Subject: Steerable drive wheel unit for our guided vehicles

We build and rent out automated guided vehicles. Customers overload them, bump them and run them over bad joints, so we want a steerable drive wheel unit: one module that carries, drives, steers and brakes a corner of the vehicle. We need 600 a year. Cost matters as for any mid-priced industrial part, but a unit that fails at a customer's site costs us more.

Each wheel carries 1,500 kg. It must pull 2.3 kN steadily and 5.8 kN when starting, and reach 0.85 m/s. It steers 120° each way from straight ahead, makes a quarter turn in under two seconds, and gives 640 Nm in short peaks when the tyre stands against an edge. Our chassis keeps all its wheels on the floor, so the unit may be rigid.

The mounting face is 258 mm above the floor, with eight M10 screws on a 227 mm circle and a 120 mm opening in the middle for leads. Nothing else may rise above that face. The unit must swing inside a 540 mm circle, clear the floor by 25 mm and weigh under 60 kg.

The battery is 48 V, with 24 V for controls. Our motor controllers sit within 1.2 m of lead from the face and suit motors of 3.4 kW in all per unit.

The vehicle falls under ISO 3691-4. With power gone, each unit must hold 4.5 kN at the tyre, and one person must be able to free it by hand. The wheel's angle must be known at switch-on without a homing run, and the ends of travel signalled separately.

Floors are dusty and get wet-scrubbed; halls are at 5 to 40 °C. We expect 10,000 hours of driving at full load between overhauls, tyres apart. Our workshop must be able to change a tyre without opening the greased drive.

You have a general machine shop, with the usual outside suppliers for castings, forgings, sheet work, heat treatment, gears, mouldings and printed parts.

---

**What one corner carries and pushes**

The wheel load is 1,500 × 9.81 = 14.7 kN. The starting pull of 5.8 kN acts at the floor and tips the unit about its steering bearing. Turning on the spot is the main steering load. With friction of 0.7 and 68 mm of flat tread it takes about 0.7 × 14,700 × 0.068 / 4 = 175 Nm. The 640 Nm peak is for edges.

**Everything below 258 mm**

Height decides the layout. From the top down I need 25 mm of toothed ring, 9 mm for cams and stops, 12 mm of plate and 14 mm over the tyre. That leaves a 198 mm wheel.

An upright traction motor with a bevel gear has only 60 mm between wheel and face, so it would stand through the chassis. A gearless motor in the wheel has room for a rotor of about 60 mm radius and length. At 576 Nm its air gap would have to carry 576 / (2π × 0.06² × 0.06) = 420 kPa, many times what an uncooled motor gives. So the motor lies in line with the axle, outside the wheel, and the gear sits inside the wheel.

The wheel stands between two supports, 96 mm apart. A single support would ease tyre changes, but it puts 14.7 kN × 60.5 mm = 890 Nm of bending into one foot, 25 mm thick, and its row of screws at every loading. Two supports carry the load nearly straight up.

**A gear inside the wheel**

A 3 kW motor gives 9.55 Nm at 3,000 rpm. With 32:1 the wheel turns at 93.75 rpm, or 0.97 m/s. At 85 % efficiency it gets 9.55 × 32 × 0.85 = 260 Nm, or 2.6 kN. The starting pull needs 576 / (32 × 0.85) = 21 Nm, for which the controller must give about 150 A.

Without a fan, a motor's air gap sustains about 25 kPa at best. A 67 mm stack would have to carry 9.55 / (2π × 0.027² × 0.067) = 31 kPa, and could keep up only 2.6 × 25 / 31 = 2.1 kN. The motor therefore has a 107 mm stack, for 9.55 / (2π × 0.027² × 0.107) = 19.5 kPa. That costs 40 mm of length and about 1.7 kg.

One planetary stage cannot do it: with a 90-tooth ring the sun would have three teeth. Two stages share one turning ring gear. The first has a sun of 18 and planets of 36, the second a sun of 20 and planets of 35: (1 + 90/18) × (1 + 90/20) − 1 = 32. The fixed spindle is also the second carrier, which saves a piece.

Each second planet takes about 21.2 × 6 / (3 × 0.0125) = 3.4 kN from its sun at peak. Suns and planets are therefore case-hardened 16MnCr5, and the second planets are 20 mm wide. The input shaft's thinnest place is a 9 mm neck: 16 × 21,000 / (π × 9³) = 147 MPa in shear.

**Wheel, tyre and seals**

Two 90 × 125 × 18 ball bearings stand 31 and 38 mm from the tread's middle. The nearer one takes 14.7 × 38/69 = 8.1 kN. With the steady pull added it is 8.2 kN, and the life is (33/8.2)³ × 10⁶ / 5,625 = 11,600 h. Lip seals on lands of Ra 0.4, whose hardening must still be specified, keep scrubbing water out, two O-rings close the ring gear, and a shaft seal at each end keeps grease from motor and brake. What passes a shaft seal runs out below.

The tyre is polyurethane on a steel rim, pressed on the hub with 0.09 mm of interference. Its 14 mm would sink if injected in one shot, so it is a 7 mm hard base under a 7 mm softer tread.

**Turning the unit under load**

A kingpin with two spread bearings has neither the height nor a free centre for the leads. A four-point ball ring has both: forty 12 mm balls on a 187 mm circle. At the starting pull the worst ball sees at most 14,700/40 from weight, 4 × 1,420 / (0.187 × 40) from tipping and 4 × 5,800 / 40 from the side, about 2.4 kN at its 45° contact.

The steering motor could be fixed to the chassis, but it would hang where the traction motor swings. It rides on the plate instead, and its 19-tooth pinion runs round the fixed 108-tooth ring. A 400 W motor of 1.27 Nm with a 50:1 reducer gives 1.27 × 50 × 108/19 = 361 Nm, about 320 after losses, at 63°/s. A 640 Nm peak asks 113 Nm of the reducer, just under twice its 60 Nm rating. The tooth force is then 5 kN, so the reducer has a taper roller output and a splined shaft.

**Holding, and knowing the angle**

A brake at the wheel would need about 450 Nm. On the fast shaft, 16 Nm holds 16 × 32 = 512 Nm, or 5.2 kN at the tyre. The shaft therefore runs through the hub to a spring-applied brake with a release lever.

A multi-turn absolute encoder reads the ring through its own acetal pinion. Two cams under the ring open normally closed switches at about 122°. With the cams' middles at 120° the switches would open 5° inside the range, so the middles stand at 127°, and the rollers first touch at 127 − 6.9 = 120.1°. The drive brakes on the last 5°, and screw heads meet at 130°.

**Making six hundred**

The round parts are turned from bar, tube or rolled rings, since nearly every surface is a seat. The supports are milled from plate; castings would need two patterns and the same boring afterwards. One 80 mm bore in the motor support centres both spindle and motor. The main plate is plasma-cut from 15 mm and faced on both sides to 12, so that the ring lies flat. Guard and clamp for the leads are printed in PA12, which needs no mould. Motors, reducer, brake, encoder, switches, seals and all bearings but the slewing ring are bought.

**Ten leads that must twist**

The leads pass through a notch in the motor support and a window in the plate, then up the ring's bore. A trough, 7 mm clear of the tread, guards them, and a clamp at its head takes the pull. They run on unbroken for 1.5 m. The vehicle grips them 700 mm above the clamp, and that length is twisted by up to 130°, as far as the stop screws let the unit turn. That is 130 / 0.7 = 186° per metre, for which rated leads must be chosen.

**Building it and changing a tyre**

The gear is built upright on the spindle, then closed by ring gear, hub and stub axle. The motor support goes on, grease goes in at the breather hole, and a shim of 0.3 to 1.7 mm is chosen by measuring to set the wheel's end play. Brake support, plate, motors, brake, sensors and leads follow, then the slewing ring and the two pinions.

The tyre is drawn off toward the brake, and the gear stays shut. But the slewing ring covers the support screws, and dowels pin the supports to the plate. So ring and brake come off, the plate is lifted clear of the dowels, and the brake support is drawn off first. That is the price of two supports.

**Against the brief**

- Load of 1,500 kg: met by calculation for the wheel bearings; ball ring and whole unit to be tested. Overload and shock aren't shown: the buyer must give their size, and the ball ring's contact stress and hardening must be settled for them.
- Pull: 5.8 kN peak not shown until motor and controller are confirmed for 21 Nm and 150 A; 2.3 kN steady met by estimate, with 2.6 kN at 19.5 kPa in the motor's air gap. The motor's heating is to be tested.
- Speed: met, 0.97 m/s.
- Steering: ±120° met under control, as no roller touches its cam before 120.1°. A quarter turn takes 1.4 s plus ramps, met; 640 Nm hangs on a reducer peak of 120 Nm against 113, which its maker must confirm. The stop screws at that torque see 5.9 kN, to be tested.
- Mounting: met at 258 mm, with eight M10 threads on a 227 mm circle; the inner ring ends 3 mm below the face, and only the leads rise past it, inside the 120 mm opening.
- Swing: met, 473 mm across the end of the traction motor and about 486 mm across the switches' leads.
- Floor clearance: met with a new tyre, 28 mm, and about 27, still to be measured, with the tyre squashed; missed once more than 2 mm of tread has worn away. The tyre would have to be changed by 198 − 2 × 2 = 194 mm across, or sooner if the gap measured under full load is down to 25 mm, which leaves much of its tread unused. This stays open: the buyer must agree, or the supports' feet and the brake lead must be raised.
- Mass: about 53 kg by estimate, met; to be weighed.
- Supply: met, 3.0 + 0.4 kW at 48 V, and 1.5 m of lead.
- Power-off hold: met, 5.2 kN. Hand release: to be tested. There is no brake on the steering; the unpowered wheel is held only by friction. Whether that is enough must be worked out, or the steering motor given a brake.
- ISO 3691-4: performance levels of braking and steering to be worked out, then tested on the vehicle.
- Angle at switch-on and separate end signals: met.
- Dust, water and temperature: to be tested.
- 10,000 h: met for the wheel bearings in straight running, at 11,600 h. Side load in bends shortens that, and 8.6 kN instead of 8.2 already brings it to 10,000 h. So the lives of bearings, gear and slewing ring are to be worked out with the buyer's share of bends, then tested; larger wheel bearings may be needed.
- Tyre change with the drive shut: met, but slow.
- Cost: not costed.

design.py (build123d, millimetres) builds the pieces and their assembly, and ends with product, the parts list, where each made piece names the folder of its shop programs. Its other words: bodies: what moves as one, the first standing still; joins: how the copies of a body hold; joints: a tree, each at 0 in the pose drawn; couples: gears, screws, belts and cables; followers: pushed along until they touch; cables: drawn only; order: each copy with the way it comes from, and how far; show: about six seconds of the product at work; stands: false if it is held, hung or bolted down; mounted: what a wall, door or bench holds; planet: wheels on a carrier; part_of: the larger machine; carries: the load of its use; yearly: how many are made in a year; spec: the ratings, loads, sizes and flows of such a product; drives: what moves each axis; unit: two parts of one bought reducer or screw; tolerances: datums, sizes and fits that matter, by piece. Part 1 of 4:

FILE: design.py
"""AGV steerable drive wheel unit: 198 mm wheel, 1500 kg, 32:1 hub gear, steering +-120 degrees."""
from math import acos, asin, cos, degrees, hypot, pi, radians, sin, sqrt, tan

from build123d import *


# ---------------------------------------------------------------- fasteners and fits
PITCH = {3: 0.5, 4: 0.7, 5: 0.8, 6: 1, 8: 1.25, 10: 1.5}
TAP_DRILL = {3: 2.5, 4: 3.3, 5: 4.2, 6: 5, 8: 6.8, 10: 8.5}
CLEARANCE = {3: 3.4, 4: 4.5, 5: 5.5, 6: 6.6, 8: 9, 10: 11}
HEAD = {3: 5.5, 4: 7, 5: 8.5, 6: 10, 8: 13, 10: 16}  # ISO 4762
HEX_KEY = {3: 2.5, 4: 3, 5: 4, 6: 5, 8: 6, 10: 7}
LOW_HEAD = 6  # the M10 screws are DIN 7984, which leaves 5.5 of the plate under their heads
COUNTERBORE = {5: (9.5, 5.5), 8: (14.5, 8.5), 10: (17, LOW_HEAD + 0.5)}  # diameter, depth
COUNTERSINK = 2.24  # ISO 10642 head, in screw diameters
DRILL_POINT = 140
PILOT_PLAY = 0.02  # off the radius of a spigot
PRESS = 0.02  # on the radius of a pressed shaft
SLIP, DOWEL_FIT = 0.03, 0.015  # on the diameter of a hole that slides over a bought pin or shaft, or grips an m6 dowel
WHEEL_FIT = 0.03  # off both wheel bearing seats: the turning outer ring is tight (N7), the standing inner ring slides (g7)
BEARING_FIT = 0.01  # on the shaft under a ball bearing: m5, for which the bearing has C3 clearance
CUP_FIT = 0.015  # off the bore for a needle cup: N6, which leaves 0.02 to 0.05 of play on an h5 pin
JOURNAL_FIT = 0.025  # off the shaft in a wrapped bush: f7, which leaves about 0.05 of play with the bush in an H7 bore
TYRE_FIT = 0.09
PILOT_CLOSURE, SEAT_CLOSURE = 0.04, 0.02  # the hub's bores for ring gear and bearing are turned this much larger, and the tyre closes them to size
EDGE = 0.5  # lead-in chamfer
LEAD_L, LEAD_DROP = 2.5, 0.9  # 20 degrees, where a shaft seal's lip or the tyre is led on
LAND_LEAD_L, LAND_LEAD_DROP = 1, 0.5  # a wheel seal's land enters from the air side, and runs on 2 past the lip
PRESSURE_ANGLE = 20

# ---------------------------------------------------------------- heights above the floor
WHEEL_R = 99
AXLE_Z = WHEEL_R
PLATE_Z, PLATE_T = 212, 12
PLATE_TOP = PLATE_Z + PLATE_T
RING_Z, RING_H = 233, 25
STEER_RANGE = 127  # 120 with both switches closed, and 7 over a cam, in which the drive brakes

# ---------------------------------------------------------------- slewing ring
STEER_MODULE, RING_TEETH, PINION_TEETH = 2.5, 108, 19  # 5.7:1 with a stock hob
PINION_SHIFT, STEER_BACKLASH, IDLER_BACKLASH = 0.2, 0.08, 0.15
RING_TIP_R = STEER_MODULE * (RING_TEETH / 2 + 1)
PINION_TIP_R = STEER_MODULE * (PINION_TEETH / 2 + 1 + PINION_SHIFT)
RING_FACE_R, RING_HOLES = 128.5, 8
CHASSIS_R, INNER_BOLT_R = 113.5, 70  # 8 x M10 to the chassis, 8 x M8 to the plate
INNER_H, BORE_R, INNER_SEAT_DEPTH = 31, 56, 11
SPIGOT_R, SPIGOT_H = 60, 3
RACE_R, RACE_Z, RACE_GAP = 93.5, 244, 1
BALL_D, BALLS = 12, 40
BALL_PITCH = 360 / BALLS
ARCH_R, BALL_PLAY = 6.25, 0.01  # four-point race
SPACER_D, SPACER_L, SPACER_WEB = 10.5, 5, 2.55
SEAL_GROOVES, SEAL_W, SEAL_DEPTH = (10, 27.5), 2, 2
PLUG_ANGLE, PLUG_D, PLUG_FROM, PLUG_TO, PLUG_RELIEF, PLUG_TAP = 292.5, 12.5, 56.5, 90.5, 0.25, 8  # M5 pulling thread
PLUG_PIN_R, PLUG_PIN_D, PLUG_PIN_L, PLUG_PIN_OUT = 80, 6, 30, 5  # its end stands in the plate, and clocks the ring on the grease way
NIPPLE_ANGLE, NIPPLE_R, NIPPLE_THREAD, GREASE_WAY, GREASE_BRANCH = 22.5, 80, 5.5, 4, 3  # under the plate, where a gun reaches it beside the wheel
OUTER_RING = [(RACE_R + RACE_GAP, 0, EDGE), (RING_TIP_R, 0, EDGE), (RING_TIP_R, 20), (RING_TIP_R - 1.5, 21.5), (RING_FACE_R + 1, 24.2),
              (RING_FACE_R, RING_H), (RACE_R + RACE_GAP, RING_H, 3)]
INNER_RING = [(BORE_R, -SPIGOT_H, EDGE), (SPIGOT_R - PILOT_PLAY, -SPIGOT_H, EDGE), (SPIGOT_R - PILOT_PLAY, 0), (RACE_R - RACE_GAP, 0, EDGE),
              (RACE_R - RACE_GAP, INNER_H, EDGE), (BORE_R, INNER_H, 1)]

# ---------------------------------------------------------------- limit cams and switches
SWITCH_ANGLE, SWITCH_R, SWITCH_HOLES = 20, 175, 23  # angle off the traction motor's axis
SWITCH_FRONT, SWITCH_L, SWITCH_W, SWITCH_H = 9.5, 56.5, 37, 18.5
SWITCH_SEAT, SWITCH_GLAND_X, SWITCH_GLAND_L = 4.3, -36, 9
PLUNGER_D, ROLLER_D, ROLLER_W, ROLLER_R, SWITCH_TRAVEL = 11, 12, 5, 146.5, 3
CAM_T, CAM_IN, CAM_FOOT, CAM_HALF, CAM_FLAT = 4, 119, 131.5, 28, 9.5
CAM_TIP = ROLLER_R - ROLLER_D / 2 + SWITCH_TRAVEL
CAM_SCREWS = [(126, -12), (126, 12)]
CAM_ANGLES = [-90 + side * (SWITCH_ANGLE + STEER_RANGE) for side in (1, -1)]
CAM_TAP = 9
# A screw head under the ring meets one of two on the plate 3 degrees past the range, while the cam still holds its switch open
STOP_R, STOP_ANGLE, STOP_OVERRUN, STOP_TAP = 108, 247.5, 3, 12
STOP_ANGLES = [STOP_ANGLE + side * (STEER_RANGE + STOP_OVERRUN + 2 * degrees(asin(HEAD[8] / 2 / STOP_R))) for side in (1, -1)]

# ---------------------------------------------------------------- main plate
PLATE_R, LOBE_Y, LOBE_X, SHOULDER_Y, SHOULDER_R, LOBE_R = 170.5, -198, 96, -144, 34, 12
NOTCH_X, NOTCH_Y, NOTCH_R, LOBE_TIP_R = 37, -159, 14, 6
RECESS_Y, RECESS_ANGLE, RECESS_R, RECESS_DEPTH = -122, 30, 8, 4
PINION_R, PINION_ANGLE = STEER_MODULE * ((RING_TEETH + PINION_TEETH) / 2 + PINION_SHIFT), 41
PINION_X, PINION_Y = PINION_R * cos(radians(PINION_ANGLE)), -PINION_R * sin(radians(PINION_ANGLE))
UNIT_PILOT_R, UNIT_BOLT_R = 22.5, 29  # reducer and encoder cup: 45 pilot, 4 x M5 on 58
EYE_HOLES = [(x, y) for x in (-147, 147) for y in (-41, 41)]  # M8, for lifting eyes
WINDOW_W, WINDOW_L, WINDOW_Y, WINDOW_CORNER = 52, 43, -39.5, 5.5  # for the harness
WINDOW_EDGE = 2  # radius of its lower edge, round which the upper leads bend
GUARD_SCREWS = [(-37.5, -16), (37.5, -16)]
SPIGOT_ROOM, PLUG_PIN_ROOM = SPIGOT_H + EDGE, (PLUG_PIN_D + 0.5, PLUG_PIN_OUT + 1)

# ---------------------------------------------------------------- wheel supports
SUPPORT_IN, SUPPORT_T, SUPPORT_R, SUPPORT_FOOT = 48, 25, 76.5, 70.5
SUPPORT_OUT, SUPPORT_TOP = SUPPORT_IN + SUPPORT_T, PLATE_Z - AXLE_Z
SUPPORT_SCREW_X, SUPPORT_DOWEL_X, SUPPORT_SCREW_Y = (-67.5, -36.5, 36.5, 67.5), (-52, 52), SUPPORT_IN + SUPPORT_T / 2  # 4 x M10
SUPPORT_TAP, DOWEL_D, DOWEL_L, DOWEL_DEPTH, DOWEL_SLOT = 22, 8, 24, 13, 9
NOTCH_DEPTH, HUB_ROOM_R, FLANGE_SEAT, PILOT_LEAD = 40, 67, 10, 1
DRAIN_D, DRAIN_AT, GUTTER_ANGLE, GUTTER_W, GUTTER_DEPTH, GUTTER_END = 4, 18.5, 260, 3, 2, 56  # what passes a shaft seal runs out below
SPINDLE_BOLT_R, SPINDLE_BOLT_ANGLE, SPINDLE_BOLT_SEAT = 60, 18.5, 8
SPINDLE_BOLT_ANGLES = [quarter + side * SPINDLE_BOLT_ANGLE for quarter in (0, 90, 180, 270) for side in (-1, 1)]

# ---------------------------------------------------------------- wheel; stations run along the axle from the wheel's middle toward the brake
WHEEL_HALF, TREAD_EDGE, RIM_R, COVER_R, COVER_OUT = 40, 6, 85, 80, -38
BOND_GROOVES, BOND_W, BOND_DEPTH = (-30, -16, -2, 12, 26), 4, 0.5
# The 14 of polyurethane are injected in two layers instead of poured, so that neither sinks: 60 Shore D under 93 Shore A
BASE_R, BASE_HALF, BASE_EDGE = 92, 34, 1
HUB_BOLT_R, HUB_BOLTS, HUB_TAP = 74, 12, 12
WHEEL_BEARING = (90, 125, 18)
LIP_SEAL = (100, 125, 7)  # narrow series
SEAT_R, HOUSING_R, SEAL_R, LIP_R, LIP_W = (WHEEL_BEARING[0] - WHEEL_FIT) / 2, (WHEEL_BEARING[1] - WHEEL_FIT) / 2, LIP_SEAL[0] / 2, 59, 2
GEAR_FROM, GEAR_FLANGE, GEAR_TO, GEAR_BODY_R = -20, -12, 26.5, 66
HUB_FLOOR, HUB_END, BOSS_R, COLLAR_R, COLLAR_END = 27, 36, 66, 68.5, 46
HUB_R, RIM_LIP_R = COVER_R + TYRE_FIT / 2, COLLAR_R + 0.5
HUB_BORE_R, HUB_SEAT_R = GEAR_BODY_R + PILOT_CLOSURE / 2, HOUSING_R + SEAT_CLOSURE / 2
NEAR_BEARING, FAR_BEARING = GEAR_FROM - LIP_W - WHEEL_BEARING[2], HUB_FLOOR + LIP_W
FAR_SHOULDER = FAR_BEARING + WHEEL_BEARING[2]
COVER_END, BOSS_END = NEAR_BEARING - EDGE - LIP_SEAL[2], FAR_SHOULDER + EDGE + LIP_SEAL[2]
O_RING, O_GROOVE_W, O_GROOVE_DEPTH, O_GROOVE_AT = (128, 2), 2.65, 1.6, -5
O_RING_R = (O_RING[0] + O_RING[1]) / 2
# Rim and tread are a press-on tyre: it is drawn off toward the brake, and the gear stays shut.
RIM = [(COVER_R, -WHEEL_HALF, EDGE), (RIM_R, -WHEEL_HALF), (RIM_R, WHEEL_HALF), (RIM_LIP_R, WHEEL_HALF, EDGE), (RIM_LIP_R, HUB_END, EDGE), (COVER_R, HUB_END)]
HUB = [(HUB_BORE_R, GEAR_FLANGE, 1), (HUB_R, GEAR_FLANGE, EDGE), (HUB_R, HUB_END - LEAD_L), (HUB_R - LEAD_DROP, HUB_END), (COLLAR_R, HUB_END), (COLLAR_R, COLLAR_END, EDGE),
       (BOSS_R, COLLAR_END), (BOSS_R, BOSS_END, EDGE), (HUB_SEAT_R, BOSS_END, EDGE), (HUB_SEAT_R, FAR_BEARING), (LIP_R, FAR_BEARING), (LIP_R, HUB_FLOOR), (HUB_BORE_R, HUB_FLOOR)]
HUB_COVER = [(HOUSING_R, COVER_END, EDGE), (BOSS_R, COVER_END, EDGE), (BOSS_R, COVER_OUT), (COVER_R - PILOT_PLAY, COVER_OUT, EDGE), (COVER_R - PILOT_PLAY, GEAR_FROM, EDGE),
             (LIP_R, GEAR_FROM), (LIP_R, GEAR_FROM - LIP_W), (HOUSING_R, GEAR_FROM - LIP_W)]

# ---------------------------------------------------------------- hub gear: (1 + 90/18) x (1 + 90/20) - 1 = 32
HUB_MODULE, HUB_BACKLASH, ANNULUS = 1.25, 0.08, 90
SUN_1, SUN_2 = 18, 20
PLANET_1, PLANET_2 = (ANNULUS - SUN_1) // 2, (ANNULUS - SUN_2) // 2
ORBIT_1, ORBIT_2 = HUB_MODULE * (SUN_1 + PLANET_1) / 2, HUB_MODULE * (SUN_2 + PLANET_2) / 2
ANGLES_1 = (0, 120, 240)
ANGLES_2 = tuple(step * 360 / (ANNULUS + SUN_2) for step in (0, 37, -37))  # the nearest places at which the teeth mesh
POST_ANGLES = (ANGLES_2[1] / 2, 180, ANGLES_2[2] / 2)
HUB_RATIO = (1 + ANNULUS / SUN_1) * (1 + ANNULUS / SUN_2) - 1
ANNULUS_TIP_R = HUB_MODULE * (ANNULUS / 2 - 0.8)  # tips shortened to clear the planets' root fillets
SUN_1_R, SUN_2_R = HUB_MODULE * (SUN_1 / 2 + 1), HUB_MODULE * (SUN_2 / 2 + 1)
PLANET_1_W, PLANET_2_W, END_PLAY = 10, 20, 0.15
NEEDLES = (12, 16, 10)  # HN1210, full complement: one in each first planet, two in each second
THRUST_WASHER = (12, 26, 1)  # AS1226
PIN_D, PIN_L, PIN_DEPTH, PIN_FOOT_D, PIN_HEAD_D, PIN_HEAD_T = 12, 40, 13, 10, 20, 1.6
CARRIER_R, CARRIER_T, CARRIER_BORE_R, POST_R, POST_TAP, POST_BORE_R, POCKET_R = 44, 6, 16, 35, 13, 22, 24.5
PLANET_2_AT = GEAR_FROM + THRUST_WASHER[2] + END_PLAY
POST_TOP = PLANET_2_AT + PLANET_2_W + END_PLAY + THRUST_WASHER[2]
CARRIER_1_AT = POST_TOP + CARRIER_T + 0.7
CARRIER_1_END = CARRIER_1_AT + CARRIER_T
PLANET_1_AT = CARRIER_1_END + THRUST_WASHER[2] + END_PLAY
PIN_HEAD_AT = PLANET_1_AT + PLANET_1_W + END_PLAY
SPLINE_R, SPLINE_BORE_R, SPLINE_PLAY = 13, 11.8, 0.05  # the second sun's teeth, turned down, are the spline on which the first carrier floats
WASHER_SEAT_R, WASHER_SEAT, SUN_FLOAT = THRUST_WASHER[1] / 2 + 0.15, 0.6, 0.4  # a recess centres the washer at each end of the hollow sun
SPINDLE_RECESS, SUN_NOSE = 1.4, 1.2  # the spindle's is deeper than the sun's whole float, as no journal holds that washer; the sun's chamfered end dips into it
WASHER_FLOOR = GEAR_FROM - SPINDLE_RECESS
SUN_2_AT, SUN_2_END = WASHER_FLOOR + THRUST_WASHER[2] + SUN_FLOAT, CARRIER_1_END - WASHER_SEAT
SUN_1_AT = SUN_2_END + THRUST_WASHER[2] + SUN_FLOAT
SUN_BUSH = (12, 14, 12)
SUN_BORE_R, SUN_BUSHES_AT = SUN_BUSH[1] / 2, (SUN_2_END - 2.5 - 2 * SUN_BUSH[2], SUN_2_END - 1 - SUN_BUSH[2])
RING_GEAR = [(ANNULUS_TIP_R, GEAR_FROM), (COVER_R - 0.3, GEAR_FROM, EDGE), (COVER_R - 0.3, GEAR_FLANGE, EDGE), (GEAR_BODY_R - PILOT_PLAY, GEAR_FLANGE),
             (GEAR_BODY_R - PILOT_PLAY, GEAR_TO, 1), (ANNULUS_TIP_R, GEAR_TO)]
CARRIER_PLATE = [(CARRIER_BORE_R, 0, EDGE), (CARRIER_R, 0, EDGE), (CARRIER_R, CARRIER_T, EDGE), (CARRIER_BORE_R, CARRIER_T, EDGE)]
FIRST_CARRIER = [(SPLINE_BORE_R, 0), (CARRIER_R, 0, EDGE), (CARRIER_R, CARRIER_T, EDGE), (WASHER_SEAT_R, CARRIER_T), (WASHER_SEAT_R, CARRIER_T - WASHER_SEAT),
                 (SPLINE_BORE_R, CARRIER_T - WASHER_SEAT)]
HOLLOW_SUN = [(SUN_BORE_R, SUN_2_AT, EDGE), (SUN_2_R, SUN_2_AT, SUN_NOSE), (SUN_2_R, CARRIER_1_AT), (SPLINE_R - SPLINE_PLAY, CARRIER_1_AT),
              (SPLINE_R - SPLINE_PLAY, SUN_2_END, 0.3), (SUN_BORE_R, SUN_2_END, EDGE)]
CARRIER_PIN = [(0, 0), (PIN_D / 2, 0, EDGE), (PIN_D / 2, PIN_L, EDGE), (0, PIN_L)]
PIN_GRIP = PIN_HEAD_AT - CARRIER_1_END
PLANET_PIN = [(0, -CARRIER_T + 0.2), (PIN_FOOT_D / 2 + PRESS, -CARRIER_T + 0.2, 0.3), (PIN_FOOT_D / 2 + PRESS, 0), (PIN_D / 2, 0), (PIN_D / 2, PIN_GRIP),
              (PIN_HEAD_D / 2, PIN_GRIP), (PIN_HEAD_D / 2, PIN_GRIP + PIN_HEAD_T, 0.3), (0, PIN_GRIP + PIN_HEAD_T)]

# ---------------------------------------------------------------- spindle, stub axle and input shaft
# The shaft is located by the 6002 in the stub axle, and floats in the coupling's spline; a shaft seal at each end keeps the grease from motor and brake.
REAR_BEARING, REAR_BEARING_AT = (15, 32, 9), 50
REAR_BEARING_END, REAR_SEAT_R = REAR_BEARING_AT + REAR_BEARING[2], REAR_BEARING[1] / 2
FRONT_SEAL, FRONT_SEAL_AT, REAR_SEAL, REAR_SEAL_AT = (30, 42, 7), -33, (19, 32, 7), 31
FRONT_SEAL_END, REAR_SEAL_END = FRONT_SEAL_AT + FRONT_SEAL[2], REAR_SEAL_AT + REAR_SEAL[2]
MOTOR_PILOT_R, SPINDLE_SPIGOT, FLANGE_R, FLANGE_T = 40, 5, HUB_ROOM_R - 0.5, 9
FLANGE_AT = -SUPPORT_IN - FLANGE_SEAT
SPINDLE_FROM, FLANGE_END = FLANGE_AT - SPINDLE_SPIGOT, FLANGE_AT + FLANGE_T
COUPLING_ROOM_R, NOSE_ROOM_R, SPINDLE_LIP_R, SPINDLE_LIP_AT = FRONT_SEAL[1] / 2 + LEAD_DROP, 17, 8, -23
BREATHER_R, BREATHER_TAP, BREATHER_THREAD = 32, 8, 6  # M6 at the top; the gear is filled there too
STUB_END, STUB_TIP, STUB_SPIGOT_R, STUB_BORE_R, STUB_BOLT_R, STUB_BOLTS, STUB_TAP = 55, 63, 20, 14, 33, 6, 13
SHIM_T = 1  # 0.3 to 1.7 as measured
HUB_ROOM_AT, STUB_SOCKET_AT = STUB_END + SHIM_T, STUB_TIP + 1.5
NEAR_LAND = [(SEAL_R, FLANGE_END), (SEAL_R, NEAR_BEARING - LAND_LEAD_L), (SEAL_R - LAND_LEAD_DROP, NEAR_BEARING)]
FAR_LAND = [(SEAL_R - LAND_LEAD_DROP, FAR_SHOULDER), (SEAL_R, FAR_SHOULDER + LAND_LEAD_L), (SEAL_R, STUB_END, EDGE)]
SPINDLE = [(COUPLING_ROOM_R, SPINDLE_FROM, EDGE), (MOTOR_PILOT_R - PILOT_PLAY, SPINDLE_FROM, EDGE), (MOTOR_PILOT_R - PILOT_PLAY, FLANGE_AT), (FLANGE_R, FLANGE_AT, EDGE),
           (FLANGE_R, FLANGE_END, EDGE), *NEAR_LAND, (SEAT_R, NEAR_BEARING), (SEAT_R, GEAR_FROM - LIP_W), (CARRIER_R, GEAR_FROM), (CARRIER_R, POST_TOP),
           (POST_BORE_R, POST_TOP), (POST_BORE_R, GEAR_FROM), (WASHER_SEAT_R, GEAR_FROM), (WASHER_SEAT_R, WASHER_FLOOR), (SPINDLE_LIP_R, WASHER_FLOOR),
           (SPINDLE_LIP_R, SPINDLE_LIP_AT), (NOSE_ROOM_R, SPINDLE_LIP_AT), (NOSE_ROOM_R, FRONT_SEAL_END), (FRONT_SEAL[1] / 2, FRONT_SEAL_END),
           (FRONT_SEAL[1] / 2, FRONT_SEAL_AT - EDGE), (COUPLING_ROOM_R, FRONT_SEAL_AT - EDGE - LEAD_L)]
STUB_AXLE = [(REAR_SEAL[1] / 2, FAR_BEARING, 1), (SEAT_R, FAR_BEARING, EDGE), (SEAT_R, FAR_SHOULDER), *FAR_LAND, (STUB_SPIGOT_R - PILOT_PLAY, STUB_END),
             (STUB_SPIGOT_R - PILOT_PLAY, STUB_TIP, EDGE), (REAR_SEAT_R, STUB_TIP, EDGE), (REAR_SEAT_R, REAR_BEARING_AT), (STUB_BORE_R, REAR_BEARING_AT),
             (STUB_BORE_R, REAR_SEAL_END), (REAR_SEAL[1] / 2, REAR_SEAL_END)]
INPUT_SPLINE = (0.6, 17, 0.35, 25)  # module, teeth, shift, pressure angle: full-depth teeth off a gear hob in place of DIN 5480
INPUT_SPLINE_R, INPUT_SOCKET_R, INPUT_BACKLASH = INPUT_SPLINE[0] * (INPUT_SPLINE[1] / 2 + INPUT_SPLINE[2] + 1), 4.9, 0.08
SHAFT_FROM, SHAFT_TO, SUN_1_W, BRAKE_HUB_AT = -37, 94, 11.5, (74, 91)
NECK_FROM, NECK_TO, NECK_R, NECK_COVE, NECK_RAMP = -26, -17.5, 4.5, 1.5, 20  # lets the hob run out and the spline follow the motor; its ramp leads into the bushes
SHAFT_R, LAND_R, BRAKE_SHAFT_R = (SUN_BUSH[0] - JOURNAL_FIT) / 2, REAR_SEAL[0] / 2, (REAR_BEARING[0] + BEARING_FIT) / 2
SHAFT_LAND = [(LAND_R, SUN_1_AT + SUN_1_W), (LAND_R, REAR_BEARING_AT - LEAD_L), (LAND_R - LEAD_DROP, REAR_BEARING_AT)]
INPUT_SHAFT = [(0, SHAFT_FROM), (INPUT_SPLINE_R, SHAFT_FROM, 1), (INPUT_SPLINE_R, NECK_FROM), (SHAFT_R, NECK_TO), (SHAFT_R, SUN_1_AT), (SUN_1_R, SUN_1_AT, 0.3),
               (SUN_1_R, SUN_1_AT + SUN_1_W, 0.3), *SHAFT_LAND, (BRAKE_SHAFT_R, REAR_BEARING_AT), (BRAKE_SHAFT_R, SHAFT_TO, EDGE), (0, SHAFT_TO)]
CIRCLIP = {12: (11.5, 17), 15: (14.3, 21)}  # DIN 471: groove, outside
CIRCLIP_T, CIRCLIP_GROOVE_W = 1, 1.1
BORE_CLIP_D, BORE_CLIP_INSIDE, BORE_CLIP_T, BORE_GROOVE_W = 33.7, 27.5, 1.2, 1.3  # DIN 472, 32
SHAFT_CLIPS = (REAR_BEARING_END, BRAKE_HUB_AT[0] - CIRCLIP_GROOVE_W, BRAKE_HUB_AT[1])
KEY = {14: (5, 3, 2.3), 15: (5, 3, 2.3), 19: (6, 3.5, 2.8)}  # DIN 6885: width, depth in shaft, depth in hub
BRAKE_KEY_AT, BRAKE_KEY_L = sum(BRAKE_HUB_AT) / 2, 12
MOTOR_SHAFT_D, MOTOR_SHAFT_L = 19, 30
COUPLING_FROM, COUPLING_STEP, SOCKET_FLOOR, COUPLING_TO, COUPLING_SCREW_AT = -64, MOTOR_SHAFT_L - SUPPORT_OUT, -40.5, -24, -55
COUPLING_R, MOTOR_BORE_R = FRONT_SEAL[0] / 2, (MOTOR_SHAFT_D + SLIP) / 2
CHIP_ROOM_W, KEY_ROOM_R, SPLINE_ROOM_R = 4, 13.2, 6.3  # at the blind end of each broached bore
COUPLING_LAND = [(COUPLING_R, COUPLING_FROM, EDGE), (COUPLING_R, COUPLING_TO - LEAD_L), (COUPLING_R - LEAD_DROP, COUPLING_TO)]
COUPLING = [(MOTOR_BORE_R, COUPLING_FROM, EDGE), *COUPLING_LAND, (INPUT_SOCKET_R, COUPLING_TO, 1), (INPUT_SOCKET_R, SOCKET_FLOOR), (0, SOCKET_FLOOR), (0, COUPLING_STEP),
            (MOTOR_BORE_R, COUPLING_STEP)]

# ---------------------------------------------------------------- servo motors; z from the flange face, y toward the terminal box
TRACTION = dict(frame=90, flange=9, length=156, flute=29.5, bolt_r=50, bolt=6, pilot_r=MOTOR_PILOT_R, shaft=MOTOR_SHAFT_D, shaft_l=MOTOR_SHAFT_L, stator_r=40,
                rotor_r=27, bearing=(20, 42, 9), cover_screw=(25, 41), outlets=(-10, 0, 10), outlet_r=4.8)
STEERING = dict(frame=68, flange=7, length=84, flute=22.5, bolt_r=39, bolt=4, pilot_r=25, shaft=14, shaft_l=26, stator_r=30, rotor_r=18,
                bearing=(15, 32, 7), cover_screw=(18.5, 30), outlets=(0,), outlet_r=5.5)
MOTOR_PILOT_H, SHIELD_T, MOTOR_COVER_T, DOME_H, DOME_SLOPE, FLUTE_R = 3, 8, 18, 6, 15, 6
BOX_L, BOX_HALF, BOX_TOP_HALF, BOX_H, BOX_SHOULDER, BOX_GAP, OUTLET_H = 38, 21, 17.5, 17, 9, 2, 0.8
FLANGE_STEP, FLANGE_CORNER, TIE_END_W, TIE_END_L = 1.5, 2.5, 5, 4
RIB_HALF, RIB_LOW, RIB_HIGH, RIB_RUN = 13.5, 7, 14, 15
FEEDBACK_PLATE, TIE_NOTCH_W, TIE_NOTCH_L = (24, 13, 1), 7, 5.5
SLOTS, POLES, AIR_GAP, END_TURNS = 12, 10, 0.5, 6

# ---------------------------------------------------------------- steering reducer and pinion; z from the plate's underside
REDUCER_R, REDUCER_SEAM, REDUCER_END, ADAPTER_END, REDUCER_PILOT_H, REDUCER_BLEND = 35, -15.5, -65, -79, 9, 3
REDUCER_STAGES, REDUCER_RING_R, REDUCER_TAP = (10, 5), 27, 12
OUTPUT_SPLINE = (1.25, 16, 0.25, 30)  # module, teeth, shift, pressure angle: DIN 5480 W22 x 1.25 x 16
OUTPUT_R, OUTPUT_BORE_R, OUTPUT_BACKLASH, OUTPUT_SHOULDER, OUTPUT_END, OUTPUT_TAP = 10.875, 9.75, 0.04, 10, 37, 14
# Two 32905 taper roller bearings, back to back: the pinion's 5 kN at peak put 13 kN on the upper one, whose C0 is 21 kN
OUTPUT_BEARING, OUTPUT_BEARINGS_AT = (25, 42, 12), (-20, -7)
CLAMP_BEARING, CLAMP_BEARING_AT = (25, 37, 7), -62
PINION_HUB_R, PINION_TEETH_AT, PINION_TOP, CAP_R, CAP_AT, CAP_T = 13.5, 22, 42, 13, 37.5, 5
STEERING_PINION = [(OUTPUT_BORE_R, OUTPUT_SHOULDER, EDGE), (PINION_HUB_R, OUTPUT_SHOULDER, EDGE), (PINION_HUB_R, PINION_TEETH_AT), (PINION_TIP_R, PINION_TEETH_AT, 1),
                   (PINION_TIP_R, PINION_TOP, 2), (CAP_R + 0.5, PINION_TOP), (CAP_R + 0.5, CAP_AT), (OUTPUT_BORE_R, CAP_AT)]
PINION_CAP = [(0, 0), (CAP_R, 0, EDGE), (CAP_R, CAP_T, EDGE), (0, CAP_T)]

# ---------------------------------------------------------------- angle encoder; z from the plate's underside
CUP_R, CUP_END = 43, -37
CUP_WALL, CUP_ROOF, CUP_TOP = 4, -10, 9
ENCODER_R, ENCODER_FACE, ENCODER_L, ENCODER_PILOT_R, ENCODER_BOLT_R = 19, 5, 40, 10, 15
ENCODER_SHAFT_D, ENCODER_SHAFT_END, ENCODER_FLAT, SET_SCREW_AT, SET_SCREW_WAY = 6, 24, 2.5, 18, 3.2
OUTLET_R, OUTLET_END = 6, -83
SLEEVE_R, SLEEVE_FROM, SLEEVE_COLLAR_R, IDLER_FROM, IDLER_TEETH_AT, IDLER_TOP = 6, 10, 8, 12, 27, 38
ENCODER_CUP = [(CUP_R - CUP_WALL, CUP_END, EDGE), (CUP_R, CUP_END, EDGE), (CUP_R, 0, EDGE), (UNIT_PILOT_R - PILOT_PLAY, 0), (UNIT_PILOT_R - PILOT_PLAY, CUP_TOP, EDGE),
               (ENCODER_PILOT_R, CUP_TOP), (ENCODER_PILOT_R, ENCODER_FACE, 0.3), (ENCODER_R + 0.5, ENCODER_FACE), (ENCODER_R + 0.5, CUP_ROOF, EDGE), (CUP_R - CUP_WALL, CUP_ROOF)]
ENCODER_SLEEVE = [(0, SLEEVE_FROM), (SLEEVE_COLLAR_R, SLEEVE_FROM, 0.3), (SLEEVE_COLLAR_R, IDLER_FROM), (SLEEVE_R + 2 * PRESS, IDLER_FROM), (SLEEVE_R + 2 * PRESS, IDLER_TOP - 1),
                  (SLEEVE_R, IDLER_TOP - 0.5), (SLEEVE_R, PINION_TOP, EDGE), (0, PINION_TOP)]
SLEEVE_BORE = ENCODER_SHAFT_END - SLEEVE_FROM + 1
ENCODER_PINION = [(SLEEVE_R, IDLER_FROM, EDGE), (PINION_HUB_R, IDLER_FROM, EDGE), (PINION_HUB_R, IDLER_TEETH_AT), (PINION_TIP_R, IDLER_TEETH_AT, EDGE),
                  (PINION_TIP_R, IDLER_TOP, EDGE), (SLEEVE_R, IDLER_TOP)]

# ---------------------------------------------------------------- brake; x toward the lever, z the axle's stations
LEVER_ANGLE, BRAKE_BOLT_R, BRAKE_R, SHROUD_R = 150, 43, 48, 53
FRICTION_AT, ARMATURE_AT, MAGNET_AT, BRAKE_GAP = 78, 86, 92, 0.2  # energised, with the disc running free
MAGNET_END, BRAKE_SEAT, BRAKE_FLAT, BRAKE_FLAT_AT = 115, 108.5, 43.5, 96
NUT_R, NUT_END, NUT_BORE_R, NUT_STEM_R = 29, 122.5, 13, 20
DISC_R, BRAKE_HUB_AF, COIL, SLEEVE_D = 38, 24, (27, 37, 17), 8
BRAKE_SPRING_ANGLES, BRAKE_SPRING_D, BRAKE_SPRING_L = (15, 45, 135, 165, 195, 225, 315, 345), 6.5, 13
PIVOT_AT, PIVOT_D, TRUNNION, BOW_R, BOW_AT, BOW_D, RELEASE = 105, 6, (16, 8), 55, 93, 7, 8
LEVER_D, KNOB_FROM, KNOB_TO, KNOB_R = 8, 93, 125, 7
BRAKE_LEAD_ANGLE, BRAKE_LEAD_AT, BRAKE_LEAD_SLANT, BRAKE_GLAND = 155, 104, -20, (4.5, 4)  # gland: radius, height

# ---------------------------------------------------------------- harness
# The leads climb from the motor support's notch into the slewing ring's bore in a trough, which keeps 7 from the tread; its z is from the plate's recess.
GUARD_Z, GUARD_Y, GUARD_SLOPE, GUARD_FOOT = PLATE_TOP - SPIGOT_ROOM, -27.5, 45, -57
GUARD_W, GUARD_WALL, GUARD_H = WINDOW_W - 1, 2.5, 9
EAR_W, EAR_L, EAR_T = 86, 16, 4
CLAMP_W, CLAMP_L, CLAMP_T, CLAMP_AT, CLAMP_SCREW_X, CLAMP_GRIP = 66, 12, 9, 4, 28.5, 1
CLAMP_BACK_W, CLAMP_BACK_H = 49, 8
TAPPING_D, TAPPING_L, TAPPING_PILOT, TAPPING_CLEARANCE = 3.5, 16, 2.7, 4
LEAD_PAIRS = [(-19, 6, 6), (-10, 8.5, 4), (0, 8.5, 6), (10, 8.5, 4), (19, 7, 6)]  # x, the lower lead, the upper
LEAD_BEND_R, TROUGH_BEND_R = 13, 24
CLIP_W, CLIP_WALL, CLIP_TAB, CLIP_REACH = 9, 1.2, 1, 9
CLIPS = [(4, 54, -122, 50), (4, -54, -122, 130), (6, 55, -94, -90), (6, -55, -94, -90), (6, -100, 45, 180), (6, -100, -25, 180)]  # cable, x, y, the tab's heading


# ================================================================ sketches and features that several pieces use
def polar(r, angle):
    return r * cos(radians(angle)), r * sin(radians(angle))


def chamfered(corners):
    """The points of an outline whose corners are (r, z) or (r, z, chamfer)."""
    points = []
    for before, (r, z, *size), after in zip([corners[-1], *corners], corners, [*corners[1:], corners[0]]):
        for near in (before, after) if size else ():
            share = size[0] / hypot(near[0] - r, near[1] - z)
            points.append((r + share * (near[0] - r), z + share * (near[1] - z)))
        if not size:
            points.append((r, z))
    return points


def section(corners):
    """Half the section of a turned piece."""
    with BuildSketch(Plane.XZ) as sketch:
        Polygon(*chamfered(corners), align=None)
    return sketch.sketch


def band(r0, r1, z0, z1):
    """The section of a plain ring, disc or groove."""
    return section([(r0, z0), (r1, z0), (r1, z1), (r0, z1)])


def blind_hole(d, depth, drill_d, drill_depth):
    """A tapped or reamed hole, with its drilled run-out, down from the current locations."""
    with BuildPart() as tool:
        point = drill_d / 2 / tan(radians(DRILL_POINT / 2))
        revolve(section([(0, 0), (0, -drill_depth - point), (drill_d / 2, -drill_depth), (drill_d / 2, -depth), (d / 2, -depth), (d / 2, 0)]), Axis.Z)
    add(tool.part, mode=Mode.SUBTRACT)


def tap_drill_depth(d, depth):
    return depth + round(3 * PITCH[d])


def tapped(d, depth):
    blind_hole(d, depth, TAP_DRILL[d], tap_drill_depth(d, depth))


def counterbored(d, depth=None):
    CounterBoreHole(CLEARANCE[d] / 2, COUNTERBORE[d][0] / 2, depth or COUNTERBORE[d][1])


def countersunk(d):
    CounterSinkHole(CLEARANCE[d] / 2, COUNTERSINK * d / 2, counter_sink_angle=90)


def facing_down(z):
    return Location((0, 0, z), (180, 0, 0))


def flank(module, teeth, shift, thinner, root, tip, angle):
    """(radius, angle from the tooth's middle) along an involute flank."""
    pressure = radians(angle)
    base = module * teeth / 2 * cos(pressure)
    half = (pi / 2 + 2 * shift * tan(pressure) - thinner / module) / teeth + tan(pressure) - pressure
    start = max(root, base)
    radii = [start + (tip - start) * (k / 5) ** 1.5 for k in range(6)]
    return [(r, degrees(half - tan(acos(base / r)) + acos(base / r))) for r in radii]


def gear(module, teeth, z, shift=0.0, thinner=HUB_BACKLASH, addendum=1.1, dedendum=1.25, pressure=PRESSURE_ANGLE):
    """The outline of a spur gear at height z, with a tooth on +x; the blank's turned tips trim it."""
    root, tip = module * (teeth / 2 + shift - dedendum), module * (teeth / 2 + shift + addendum)
    side, step = flank(module, teeth, shift, thinner, root, tip, pressure), 360 / teeth
    with BuildSketch(Plane.XY.offset(z)) as sketch:
        with BuildLine():
            for middle in (k * step for k in range(teeth)):
                for way in (-1, 1):
                    Spline(*[polar(r, middle + way * angle) for r, angle in side])
                    if side[0][0] > root:
                        Line(polar(root, middle + way * side[0][1]), polar(side[0][0], middle + way * side[0][1]))
                ThreePointArc(polar(tip, middle - side[-1][1]), polar(tip, middle), polar(tip, middle + side[-1][1]))
                ThreePointArc(polar(root, middle + side[0][1]), polar(root, middle + step / 2), polar(root, middle + step - side[0][1]))
        make_face()
    return sketch.sketch


def spline_gaps(spline, z, thinner, addendum=1.1, dedendum=1.25):
    """What is cut away round a splined shaft, at height z."""
    module, teeth, shift, pressure = spline
    outline = gear(module, teeth, 0, shift, thinner, addendum, dedendum, pressure)
    with BuildSketch(Plane.XY.offset(z)) as sketch:
        Circle(module * teeth)
        add(outline, mode=Mode.SUBTRACT)
    return sketch.sketch


def broach_outline(module, teeth, shift, pressure, thinner, root, tip):
    """The corners of a broach for inner teeth, with a gap on +x."""
    side = flank(module, teeth, shift, thinner, root, tip, pressure)
    side = [(root, side[0][1]), *side] if side[0][0] > root else side
    tooth = [(r, -angle) for r, angle in side] + [(tip, 0)] + side[::-1]
    return [polar(r, k * 360 / teeth + angle) for k in range(teeth) for r, angle in tooth]


ANNULUS_BROACH = broach_outline(HUB_MODULE, ANNULUS, 0, PRESSURE_ANGLE, -HUB_BACKLASH, ANNULUS_TIP_R - 0.1, HUB_MODULE * (ANNULUS / 2 + 1.25))
SPLINE_BROACH = broach_outline(HUB_MODULE, SUN_2, 0, PRESSURE_ANGLE, 0, SPLINE_BORE_R - 0.1, SPLINE_R)
COUPLING_BROACH = broach_outline(*INPUT_SPLINE, -0.02, INPUT_SOCKET_R - 0.1, INPUT_SPLINE_R + 0.13)
PINION_BROACH = broach_outline(*OUTPUT_SPLINE, 0, OUTPUT_BORE_R - 0.1, OUTPUT_R + 0.125)


def broached(outline, start, end):
    with BuildSketch(Plane.XY.offset(start)) as sketch:
        Polygon(*outline, align=None)
    extrude(sketch.sketch, end - start, dir=(0, 0, 1), mode=Mode.SUBTRACT)


def keyway(shaft, z):
    """A hub's keyway toward +x."""
    width, _, depth = KEY[shaft]
    with BuildSketch(Plane.XY.offset(z)) as sketch:
        Rectangle(shaft / 2 + depth, width, align=(Align.MIN, Align.CENTER))
    return sketch.sketch


def key_seat(shaft, z, length):
    """The floor of a shaft's key seat toward +x."""
    width, depth, _ = KEY[shaft]
    with BuildSketch(Plane.YZ.offset(shaft / 2 - depth)) as sketch:
        with Locations((0, z)):
            SlotOverall(length, width, rotation=90)
    return sketch.sketch


ARCH_OFFSET = (ARCH_R - BALL_D / 2 - BALL_PLAY) * sqrt(0.5)
ARCH_DEPTH = sqrt(ARCH_R**2 - ARCH_OFFSET**2) - ARCH_OFFSET


def race(z):
    """The room between the gothic arches of the slewing ring's two races."""
    with BuildSketch(Plane.XZ) as sketch:
        with BuildLine():
            tips = [(RACE_R + out * ARCH_DEPTH, z + up * ARCH_DEPTH) for out, up in ((1, 0), (0, -1), (-1, 0), (0, 1))]
            for start, end in zip(tips, [*tips[1:], tips[0]]):
                RadiusArc(start, end, ARCH_R)
        make_face()
    return sketch.sketch


def radial(angle, r, z):
    """A place in a bore's wall; holes run outward from it."""
    return Location(Plane((*polar(r, angle), z), z_dir=(*polar(-1, angle), 0)))


# ================================================================ slewing ring
def make_outer_ring():
    with BuildPart() as ring:
        revolve(section(OUTER_RING), Axis.Z)
        revolve(race(RACE_Z - RING_Z), Axis.Z, mode=Mode.SUBTRACT)
        with PolarLocations(CHASSIS_R, RING_HOLES):
            Hole(10 / 2)
        with Locations(*[Rot(Z=angle) * Pos(x, y) * facing_down(0) for angle in CAM_ANGLES for x, y in CAM_SCREWS]):
            tapped(4, CAM_TAP)
        with Locations(Pos(*polar(STOP_R, STOP_ANGLE)) * facing_down(0)):
            tapped(8, STOP_TAP)
        extrude(gear(STEER_MODULE, RING_TEETH, -1, 0, STEER_BACKLASH), RING_H + 2, mode=Mode.INTERSECT)
    return ring.part


def make_inner_ring():
    race_z = RACE_Z - PLATE_TOP
    with BuildPart() as ring:
        revolve(section(INNER_RING), Axis.Z)
        revolve(race(race_z), Axis.Z, mode=Mode.SUBTRACT)
        for z in SEAL_GROOVES:
            revolve(band(RACE_R - RACE_GAP - SEAL_DEPTH, RACE_R, z, z + SEAL_W), Axis.Z, mode=Mode.SUBTRACT)
        with Locations((0, 0, INNER_H)), PolarLocations(INNER_BOLT_R, RING_HOLES):
            counterbored(8, INNER_SEAT_DEPTH)
        with Locations(radial(PLUG_ANGLE, BORE_R, race_z)):
            Hole(PLUG_D / 2, RACE_R - BORE_R)
        with Locations(Pos(*polar(PLUG_PIN_R, PLUG_ANGLE))):
            Hole((PLUG_PIN_D - DOWEL_FIT) / 2, race_z)
        with Locations(Pos(*polar(NIPPLE_R, NIPPLE_ANGLE))):
            Hole(GREASE_WAY / 2, race_z + GREASE_WAY / 2)
        with Locations(radial(NIPPLE_ANGLE, RACE_R, race_z)):
            Hole(GREASE_BRANCH / 2, RACE_R - NIPPLE_R)
    return ring.part


PLUG_L = PLUG_TO - PLUG_FROM
PLUG = [(0, 0), (PLUG_D / 2 - PILOT_PLAY, 0, EDGE), (PLUG_D / 2 - PILOT_PLAY, PLUG_L), (0, PLUG_L)]
PLUG_RACE_AT, PLUG_PIN_AT = RACE_R - PLUG_RELIEF - PLUG_FROM, PLUG_PIN_R - PLUG_FROM


def make_filling_plug():
    with BuildPart() as plug:
        revolve(section(PLUG), Axis.Z)
        with Locations(Location((0, 0, PLUG_RACE_AT), (0, 90, 0))):
            Hole(BALL_D / 2)
        with Locations(Location((0, 0, PLUG_PIN_AT), (90, 0, 0))):
            Hole((PLUG_PIN_D + SLIP) / 2)
        with Locations(facing_down(0)):
            tapped(5, PLUG_TAP)
    return plug.part


def make_plug_pin():
    """ISO 8735, with an M4 pulling thread in its lower end."""
    with BuildPart() as pin:
        add(make_dowel(PLUG_PIN_D, PLUG_PIN_L))
        Hole(4 / 2, 6)
    return pin.part


CAM_OUTLINE = [(CAM_IN, -CAM_HALF), (CAM_FOOT, -CAM_HALF), (CAM_TIP, -CAM_FLAT), (CAM_TIP, CAM_FLAT), (CAM_FOOT, CAM_HALF), (CAM_IN, CAM_HALF)]


def cam_outline():
    with BuildSketch() as sketch:
        Polygon(*[(x - CAM_IN, y) for x, y in CAM_OUTLINE], align=None)
        fillet(sketch.vertices(), 2)
    return sketch.sketch


def make_limit_cam():
    with BuildPart() as cam:
        extrude(cam_outline(), CAM_T)
        with Locations(*[Pos(x - CAM_IN, y) * facing_down(0) for x, y in CAM_SCREWS]):
            countersunk(4)
    return cam.part


def make_slewing_ball():
    with BuildPart() as ball:
        Sphere(BALL_D / 2)
    return ball.part


def make_ball_spacer():
    with BuildPart() as spacer:
        Cylinder(SPACER_D / 2, SPACER_L)
        with Locations(*[(0, 0, side * (SPACER_WEB / 2 + ARCH_R)) for side in (-1, 1)]):
            Sphere(ARCH_R, mode=Mode.SUBTRACT)
    return spacer.part


def make_closing_spacer():
    """Flat toward the last ball, which comes in past it."""
    with BuildPart() as spacer:
        Cylinder(SPACER_D / 2, SPACER_L)
        with Locations((0, 0, -SPACER_WEB / 2 - ARCH_R)):
            Sphere(ARCH_R, mode=Mode.SUBTRACT)
        split(bisect_by=Plane(Location((0, 0, SPACER_WEB / 2), (0, -BALL_PITCH / 2, 0))), keep=Keep.BOTTOM)
    return spacer.part


def make_slewing_seal():
    heel, land, lip = RACE_R - RACE_GAP - SEAL_DEPTH, RACE_R - RACE_GAP, RACE_R + RACE_GAP + 0.3
    with BuildPart() as seal:
        revolve(section([(heel, 0), (land, 0), (lip, 0.8), (lip, 1.2), (land, SEAL_W), (heel, SEAL_W)]), Axis.Z)
    return seal.part


def make_grease_nipple():
    """DIN 71412 C: M6, with its head at 90 degrees, toward +x."""
    with BuildPart() as nipple:
        Box(9, 9, 12, align=(Align.CENTER, Align.CENTER, Align.MIN))
        revolve(band(0, 3, -NIPPLE_THREAD, 0), Axis.Z)
        with Locations(Location((7.5, 0, 8), (0, 90, 0))):
            Cylinder(2.3, 7)
        with Locations((11, 0, 8)):
            Sphere(3.25)
        Hole(1, 8)
    return nipple.part


# ================================================================ plate and supports
def plate_outline():
    half = [(PLATE_R, SHOULDER_Y, SHOULDER_R), (LOBE_X, LOBE_Y, LOBE_R), (NOTCH_X, LOBE_Y, LOBE_TIP_R), (NOTCH_X, NOTCH_Y, NOTCH_R)]
    corners = half + [(-x, y, r) for x, y, r in half[::-1]]
    with BuildSketch() as sketch:
        with BuildLine():
            Polyline((PLATE_R, 0), *[corner[:2] for corner in corners], (-PLATE_R, 0))
            ThreePointArc((-PLATE_R, 0), (0, PLATE_R), (PLATE_R, 0))
        make_face()
        for x, y, r in corners:
            fillet(sketch.vertices().sort_by_distance((x, y, 0))[0], r)
    return sketch.sketch

def recess_outline():
    """The switches' recess; it runs out past the lobes."""
    corners = [(side * y * tan(radians(RECESS_ANGLE)), y) for side, y in ((1, RECESS_Y), (1, LOBE_Y - 20), (-1, LOBE_Y - 20), (-1, RECESS_Y))]
    with BuildSketch(Plane.XY.offset(PLATE_T - RECESS_DEPTH)) as sketch:
        Polygon(*corners, align=None)
        fillet(sketch.vertices().group_by(Axis.Y)[-1], RECESS_R)
    return sketch.sketch


UNIT_CENTRES = [(PINION_X, PINION_Y), (-PINION_X, PINION_Y)]
UNIT_SCREWS = [(x + polar(UNIT_BOLT_R, angle)[0], y + polar(UNIT_BOLT_R, angle)[1]) for x, y in UNIT_CENTRES for angle in (0, 90, 180, 270)]
SUPPORT_SCREWS = [(x, side * SUPPORT_SCREW_Y) for side in (-1, 1) for x in SUPPORT_SCREW_X]
SUPPORT_DOWELS = [(x, side * SUPPORT_SCREW_Y) for side in (-1, 1) for x in SUPPORT_DOWEL_X]
CLIP_SCREWS = [(x + polar(CLIP_REACH, heading)[0], y + polar(CLIP_REACH, heading)[1]) for _, x, y, heading in CLIPS]
SWITCH_HEADINGS = [-90 + side * SWITCH_ANGLE for side in (1, -1)]
SWITCH_SCREWS = [tuple((Rot(Z=heading) * Pos(SWITCH_R, side * SWITCH_HOLES / 2)).position)[:2] for heading in SWITCH_HEADINGS for side in (-1, 1)]
RING_SCREWS = [polar(INNER_BOLT_R, k * 360 / RING_HOLES) for k in range(RING_HOLES)]
PLATE_STOPS = [polar(STOP_R, angle) for angle in STOP_ANGLES]
PLATE_THREADS = {8: RING_SCREWS + EYE_HOLES + PLATE_STOPS, 6: [polar(NIPPLE_R, NIPPLE_ANGLE)], 4: SWITCH_SCREWS + CLIP_SCREWS + GUARD_SCREWS}


def window_outline():
    with BuildSketch() as sketch:
        with Locations((0, WINDOW_Y)):
            RectangleRounded(WINDOW_W, WINDOW_L, WINDOW_CORNER)
    return sketch.sketch


def make_main_plate():
    """Faced on both sides: the slewing ring and the supports bear on them."""
    with BuildPart() as plate:
        extrude(plate_outline(), PLATE_T, dir=(0, 0, 1))
        extrude(recess_outline(), RECESS_DEPTH, dir=(0, 0, 1), mode=Mode.SUBTRACT)
        extrude(window_outline(), PLATE_T, mode=Mode.SUBTRACT)
        fillet(plate.edges(Select.LAST).group_by(Axis.Z)[0], WINDOW_EDGE)
        with Locations((0, 0, PLATE_T)):
            Hole(SPIGOT_R, SPIGOT_ROOM)
            with Locations(*UNIT_CENTRES):
                Hole(UNIT_PILOT_R)
            with Locations(*UNIT_SCREWS):
                counterbored(5)
            with Locations(*SUPPORT_SCREWS):
                counterbored(10)
            with Locations(polar(PLUG_PIN_R, PLUG_ANGLE)):
                Hole(PLUG_PIN_ROOM[0] / 2, PLUG_PIN_ROOM[1])
        with Locations(*SUPPORT_DOWELS[::2]):
            Hole((DOWEL_D + SLIP) / 2)
        with BuildSketch():
            with Locations(*SUPPORT_DOWELS[1::2]):
                SlotOverall(DOWEL_SLOT, DOWEL_D + SLIP)
        extrude(amount=PLATE_T, mode=Mode.SUBTRACT)
        for d, spots in PLATE_THREADS.items():
            with Locations(*spots):
                Hole(d / 2)
    return plate.part


def support_outline(notched=False):
    """A support seen along the axle; the motor's has a notch for the harness."""
    with BuildSketch() as sketch:
        Circle(SUPPORT_R)
        Rectangle(2 * SUPPORT_R, SUPPORT_TOP, align=(Align.CENTER, Align.MIN))
        with Locations((0, -SUPPORT_FOOT)):
            Rectangle(2 * SUPPORT_R, SUPPORT_R, align=(Align.CENTER, Align.MAX), mode=Mode.SUBTRACT)
        fillet(sketch.vertices().group_by(Axis.Y)[0], 30)
        if notched:
            with Locations((0, SUPPORT_TOP)):
                RectangleRounded(WINDOW_W, 2 * NOTCH_DEPTH, WINDOW_CORNER, mode=Mode.SUBTRACT)
    return sketch.sketch


def support_top_holes():
    """A support's z runs from its inner face to its outer."""
    with Locations(*[Location((x, SUPPORT_TOP, SUPPORT_SCREW_Y - SUPPORT_IN), (-90, 0, 0)) for x in SUPPORT_SCREW_X]):
        tapped(10, SUPPORT_TAP)
    with Locations(*[Location((x, SUPPORT_TOP, SUPPORT_SCREW_Y - SUPPORT_IN), (-90, 0, 0)) for x in SUPPORT_DOWEL_X]):
        blind_hole(DOWEL_D - DOWEL_FIT, DOWEL_DEPTH, DOWEL_D - 0.2, DOWEL_DEPTH + 2)


def make_motor_support():
    with BuildPart() as support:
        extrude(support_outline(notched=True), SUPPORT_T)
        revolve(section([(0, 0), (HUB_ROOM_R, 0), (HUB_ROOM_R, FLANGE_SEAT), (MOTOR_PILOT_R + EDGE, FLANGE_SEAT), (MOTOR_PILOT_R, FLANGE_SEAT + EDGE),
                         (MOTOR_PILOT_R, SUPPORT_T - PILOT_LEAD), (MOTOR_PILOT_R + PILOT_LEAD, SUPPORT_T), (0, SUPPORT_T)]), Axis.Z, mode=Mode.SUBTRACT)
        with Locations(*[(*polar(SPINDLE_BOLT_R, angle), SUPPORT_T) for angle in SPINDLE_BOLT_ANGLES]):
            counterbored(8, SPINDLE_BOLT_SEAT)
        with PolarLocations(TRACTION["bolt_r"], 4, 45):
            Hole(6 / 2)
        with Locations(Location((0, -SUPPORT_FOOT, DRAIN_AT), (90, 0, 0))):
            Hole(DRAIN_D / 2, SUPPORT_FOOT)
        support_top_holes()
    return support.part


def make_brake_support():
    with BuildPart() as support:
        extrude(support_outline(), SUPPORT_T)
        Hole(HUB_ROOM_R, HUB_ROOM_AT - SUPPORT_IN)
        Hole(STUB_SPIGOT_R, STUB_SOCKET_AT - SUPPORT_IN)
        Hole(STUB_BORE_R)
        with Locations((0, 0, SUPPORT_T)), PolarLocations(STUB_BOLT_R, STUB_BOLTS):
            counterbored(8)
        with PolarLocations(BRAKE_BOLT_R, 3, LEVER_ANGLE):
            Hole(5 / 2)
        with BuildSketch(Plane.XY.offset(SUPPORT_T)):
            SlotCenterPoint(polar(GUTTER_END / 2, GUTTER_ANGLE), polar(GUTTER_END, GUTTER_ANGLE), GUTTER_W)
        extrude(amount=-GUTTER_DEPTH, mode=Mode.SUBTRACT)
        support_top_holes()
    return support.part


# ================================================================ wheel and hub gear
def rim_grooves(mode):
    for z in BOND_GROOVES:
        revolve(band(RIM_R - BOND_DEPTH, RIM_R, z, z + BOND_W), Axis.Z, mode=mode)


def make_rim():
    with BuildPart() as rim:
        revolve(section(RIM), Axis.Z)
        rim_grooves(Mode.SUBTRACT)
    return rim.part


def make_hub():
    """The gear's case."""
    with BuildPart() as hub:
        revolve(section(HUB), Axis.Z)
        with Locations(facing_down(GEAR_FLANGE)), PolarLocations(HUB_BOLT_R, HUB_BOLTS):
            tapped(5, HUB_TAP)
    return hub.part


def make_tread_base():
    """Moulded on the primed rim, to which it bonds; the grooves hold it sideways."""
    with BuildPart() as base:
        revolve(band(RIM_R, BASE_R, -BASE_HALF, BASE_HALF), Axis.Z)
        fillet(base.edges().filter_by(GeomType.CIRCLE).group_by(SortBy.RADIUS)[-1], BASE_EDGE)
        rim_grooves(Mode.ADD)
    return base.part


def make_tread():
    """Moulded over its base, with which it fuses, and down to the rim on both sides."""
    base = make_tread_base()
    with BuildPart() as tread:
        revolve(band(RIM_R, WHEEL_R, -WHEEL_HALF, WHEEL_HALF), Axis.Z)
        fillet(tread.edges().filter_by(GeomType.CIRCLE).group_by(SortBy.RADIUS)[-1], TREAD_EDGE)
        add(base, mode=Mode.SUBTRACT)
    return tread.part


def make_hub_cover():
    with BuildPart() as cover:
        revolve(section(HUB_COVER), Axis.Z)
        with Locations(facing_down(COVER_OUT)), PolarLocations(HUB_BOLT_R, HUB_BOLTS):
            counterbored(5)
    return cover.part


def make_ring_gear():
    with BuildPart() as ring:
        revolve(section(RING_GEAR), Axis.Z)
        revolve(band(GEAR_BODY_R - O_GROOVE_DEPTH, GEAR_BODY_R, O_GROOVE_AT, O_GROOVE_AT + O_GROOVE_W), Axis.Z, mode=Mode.SUBTRACT)
        revolve(band(O_RING_R - O_GROOVE_W / 2, O_RING_R + O_GROOVE_W / 2, GEAR_FROM, GEAR_FROM + O_GROOVE_DEPTH), Axis.Z, mode=Mode.SUBTRACT)
        with PolarLocations(HUB_BOLT_R, HUB_BOLTS):
            Hole(CLEARANCE[5] / 2)
        broached(ANNULUS_BROACH, GEAR_FROM, GEAR_TO)
    return ring.part


def make_spindle():
    """The wheel's fixed axle, which is the second stage's carrier too."""
    with BuildPart() as spindle:
        revolve(section(SPINDLE), Axis.Z)
        with BuildSketch(Plane.XY.offset(GEAR_FROM)):
            with Locations(*[polar(ORBIT_2, angle) for angle in ANGLES_2]):
                Circle(POCKET_R)
        extrude(amount=POST_TOP - GEAR_FROM, mode=Mode.SUBTRACT)
        with Locations(*[(*polar(ORBIT_2, angle), GEAR_FROM) for angle in ANGLES_2]):
            blind_hole(PIN_D - 2 * PRESS, PIN_DEPTH, PIN_D - 0.2, PIN_DEPTH + 2)
        with Locations(*[(*polar(POST_R, angle), POST_TOP) for angle in POST_ANGLES]):
            tapped(6, POST_TAP)
        with Locations(*[polar(SPINDLE_BOLT_R, angle) for angle in SPINDLE_BOLT_ANGLES]):
            Hole(8 / 2)
        with Locations((0, BREATHER_R, SPINDLE_FROM)):
            Hole(6 / 2, BREATHER_TAP)
            Hole(TAP_DRILL[6] / 2, GEAR_FROM - SPINDLE_FROM)
    return spindle.part


def make_carrier_pin():
    with BuildPart() as pin:
        revolve(section(CARRIER_PIN), Axis.Z)
    return pin.part
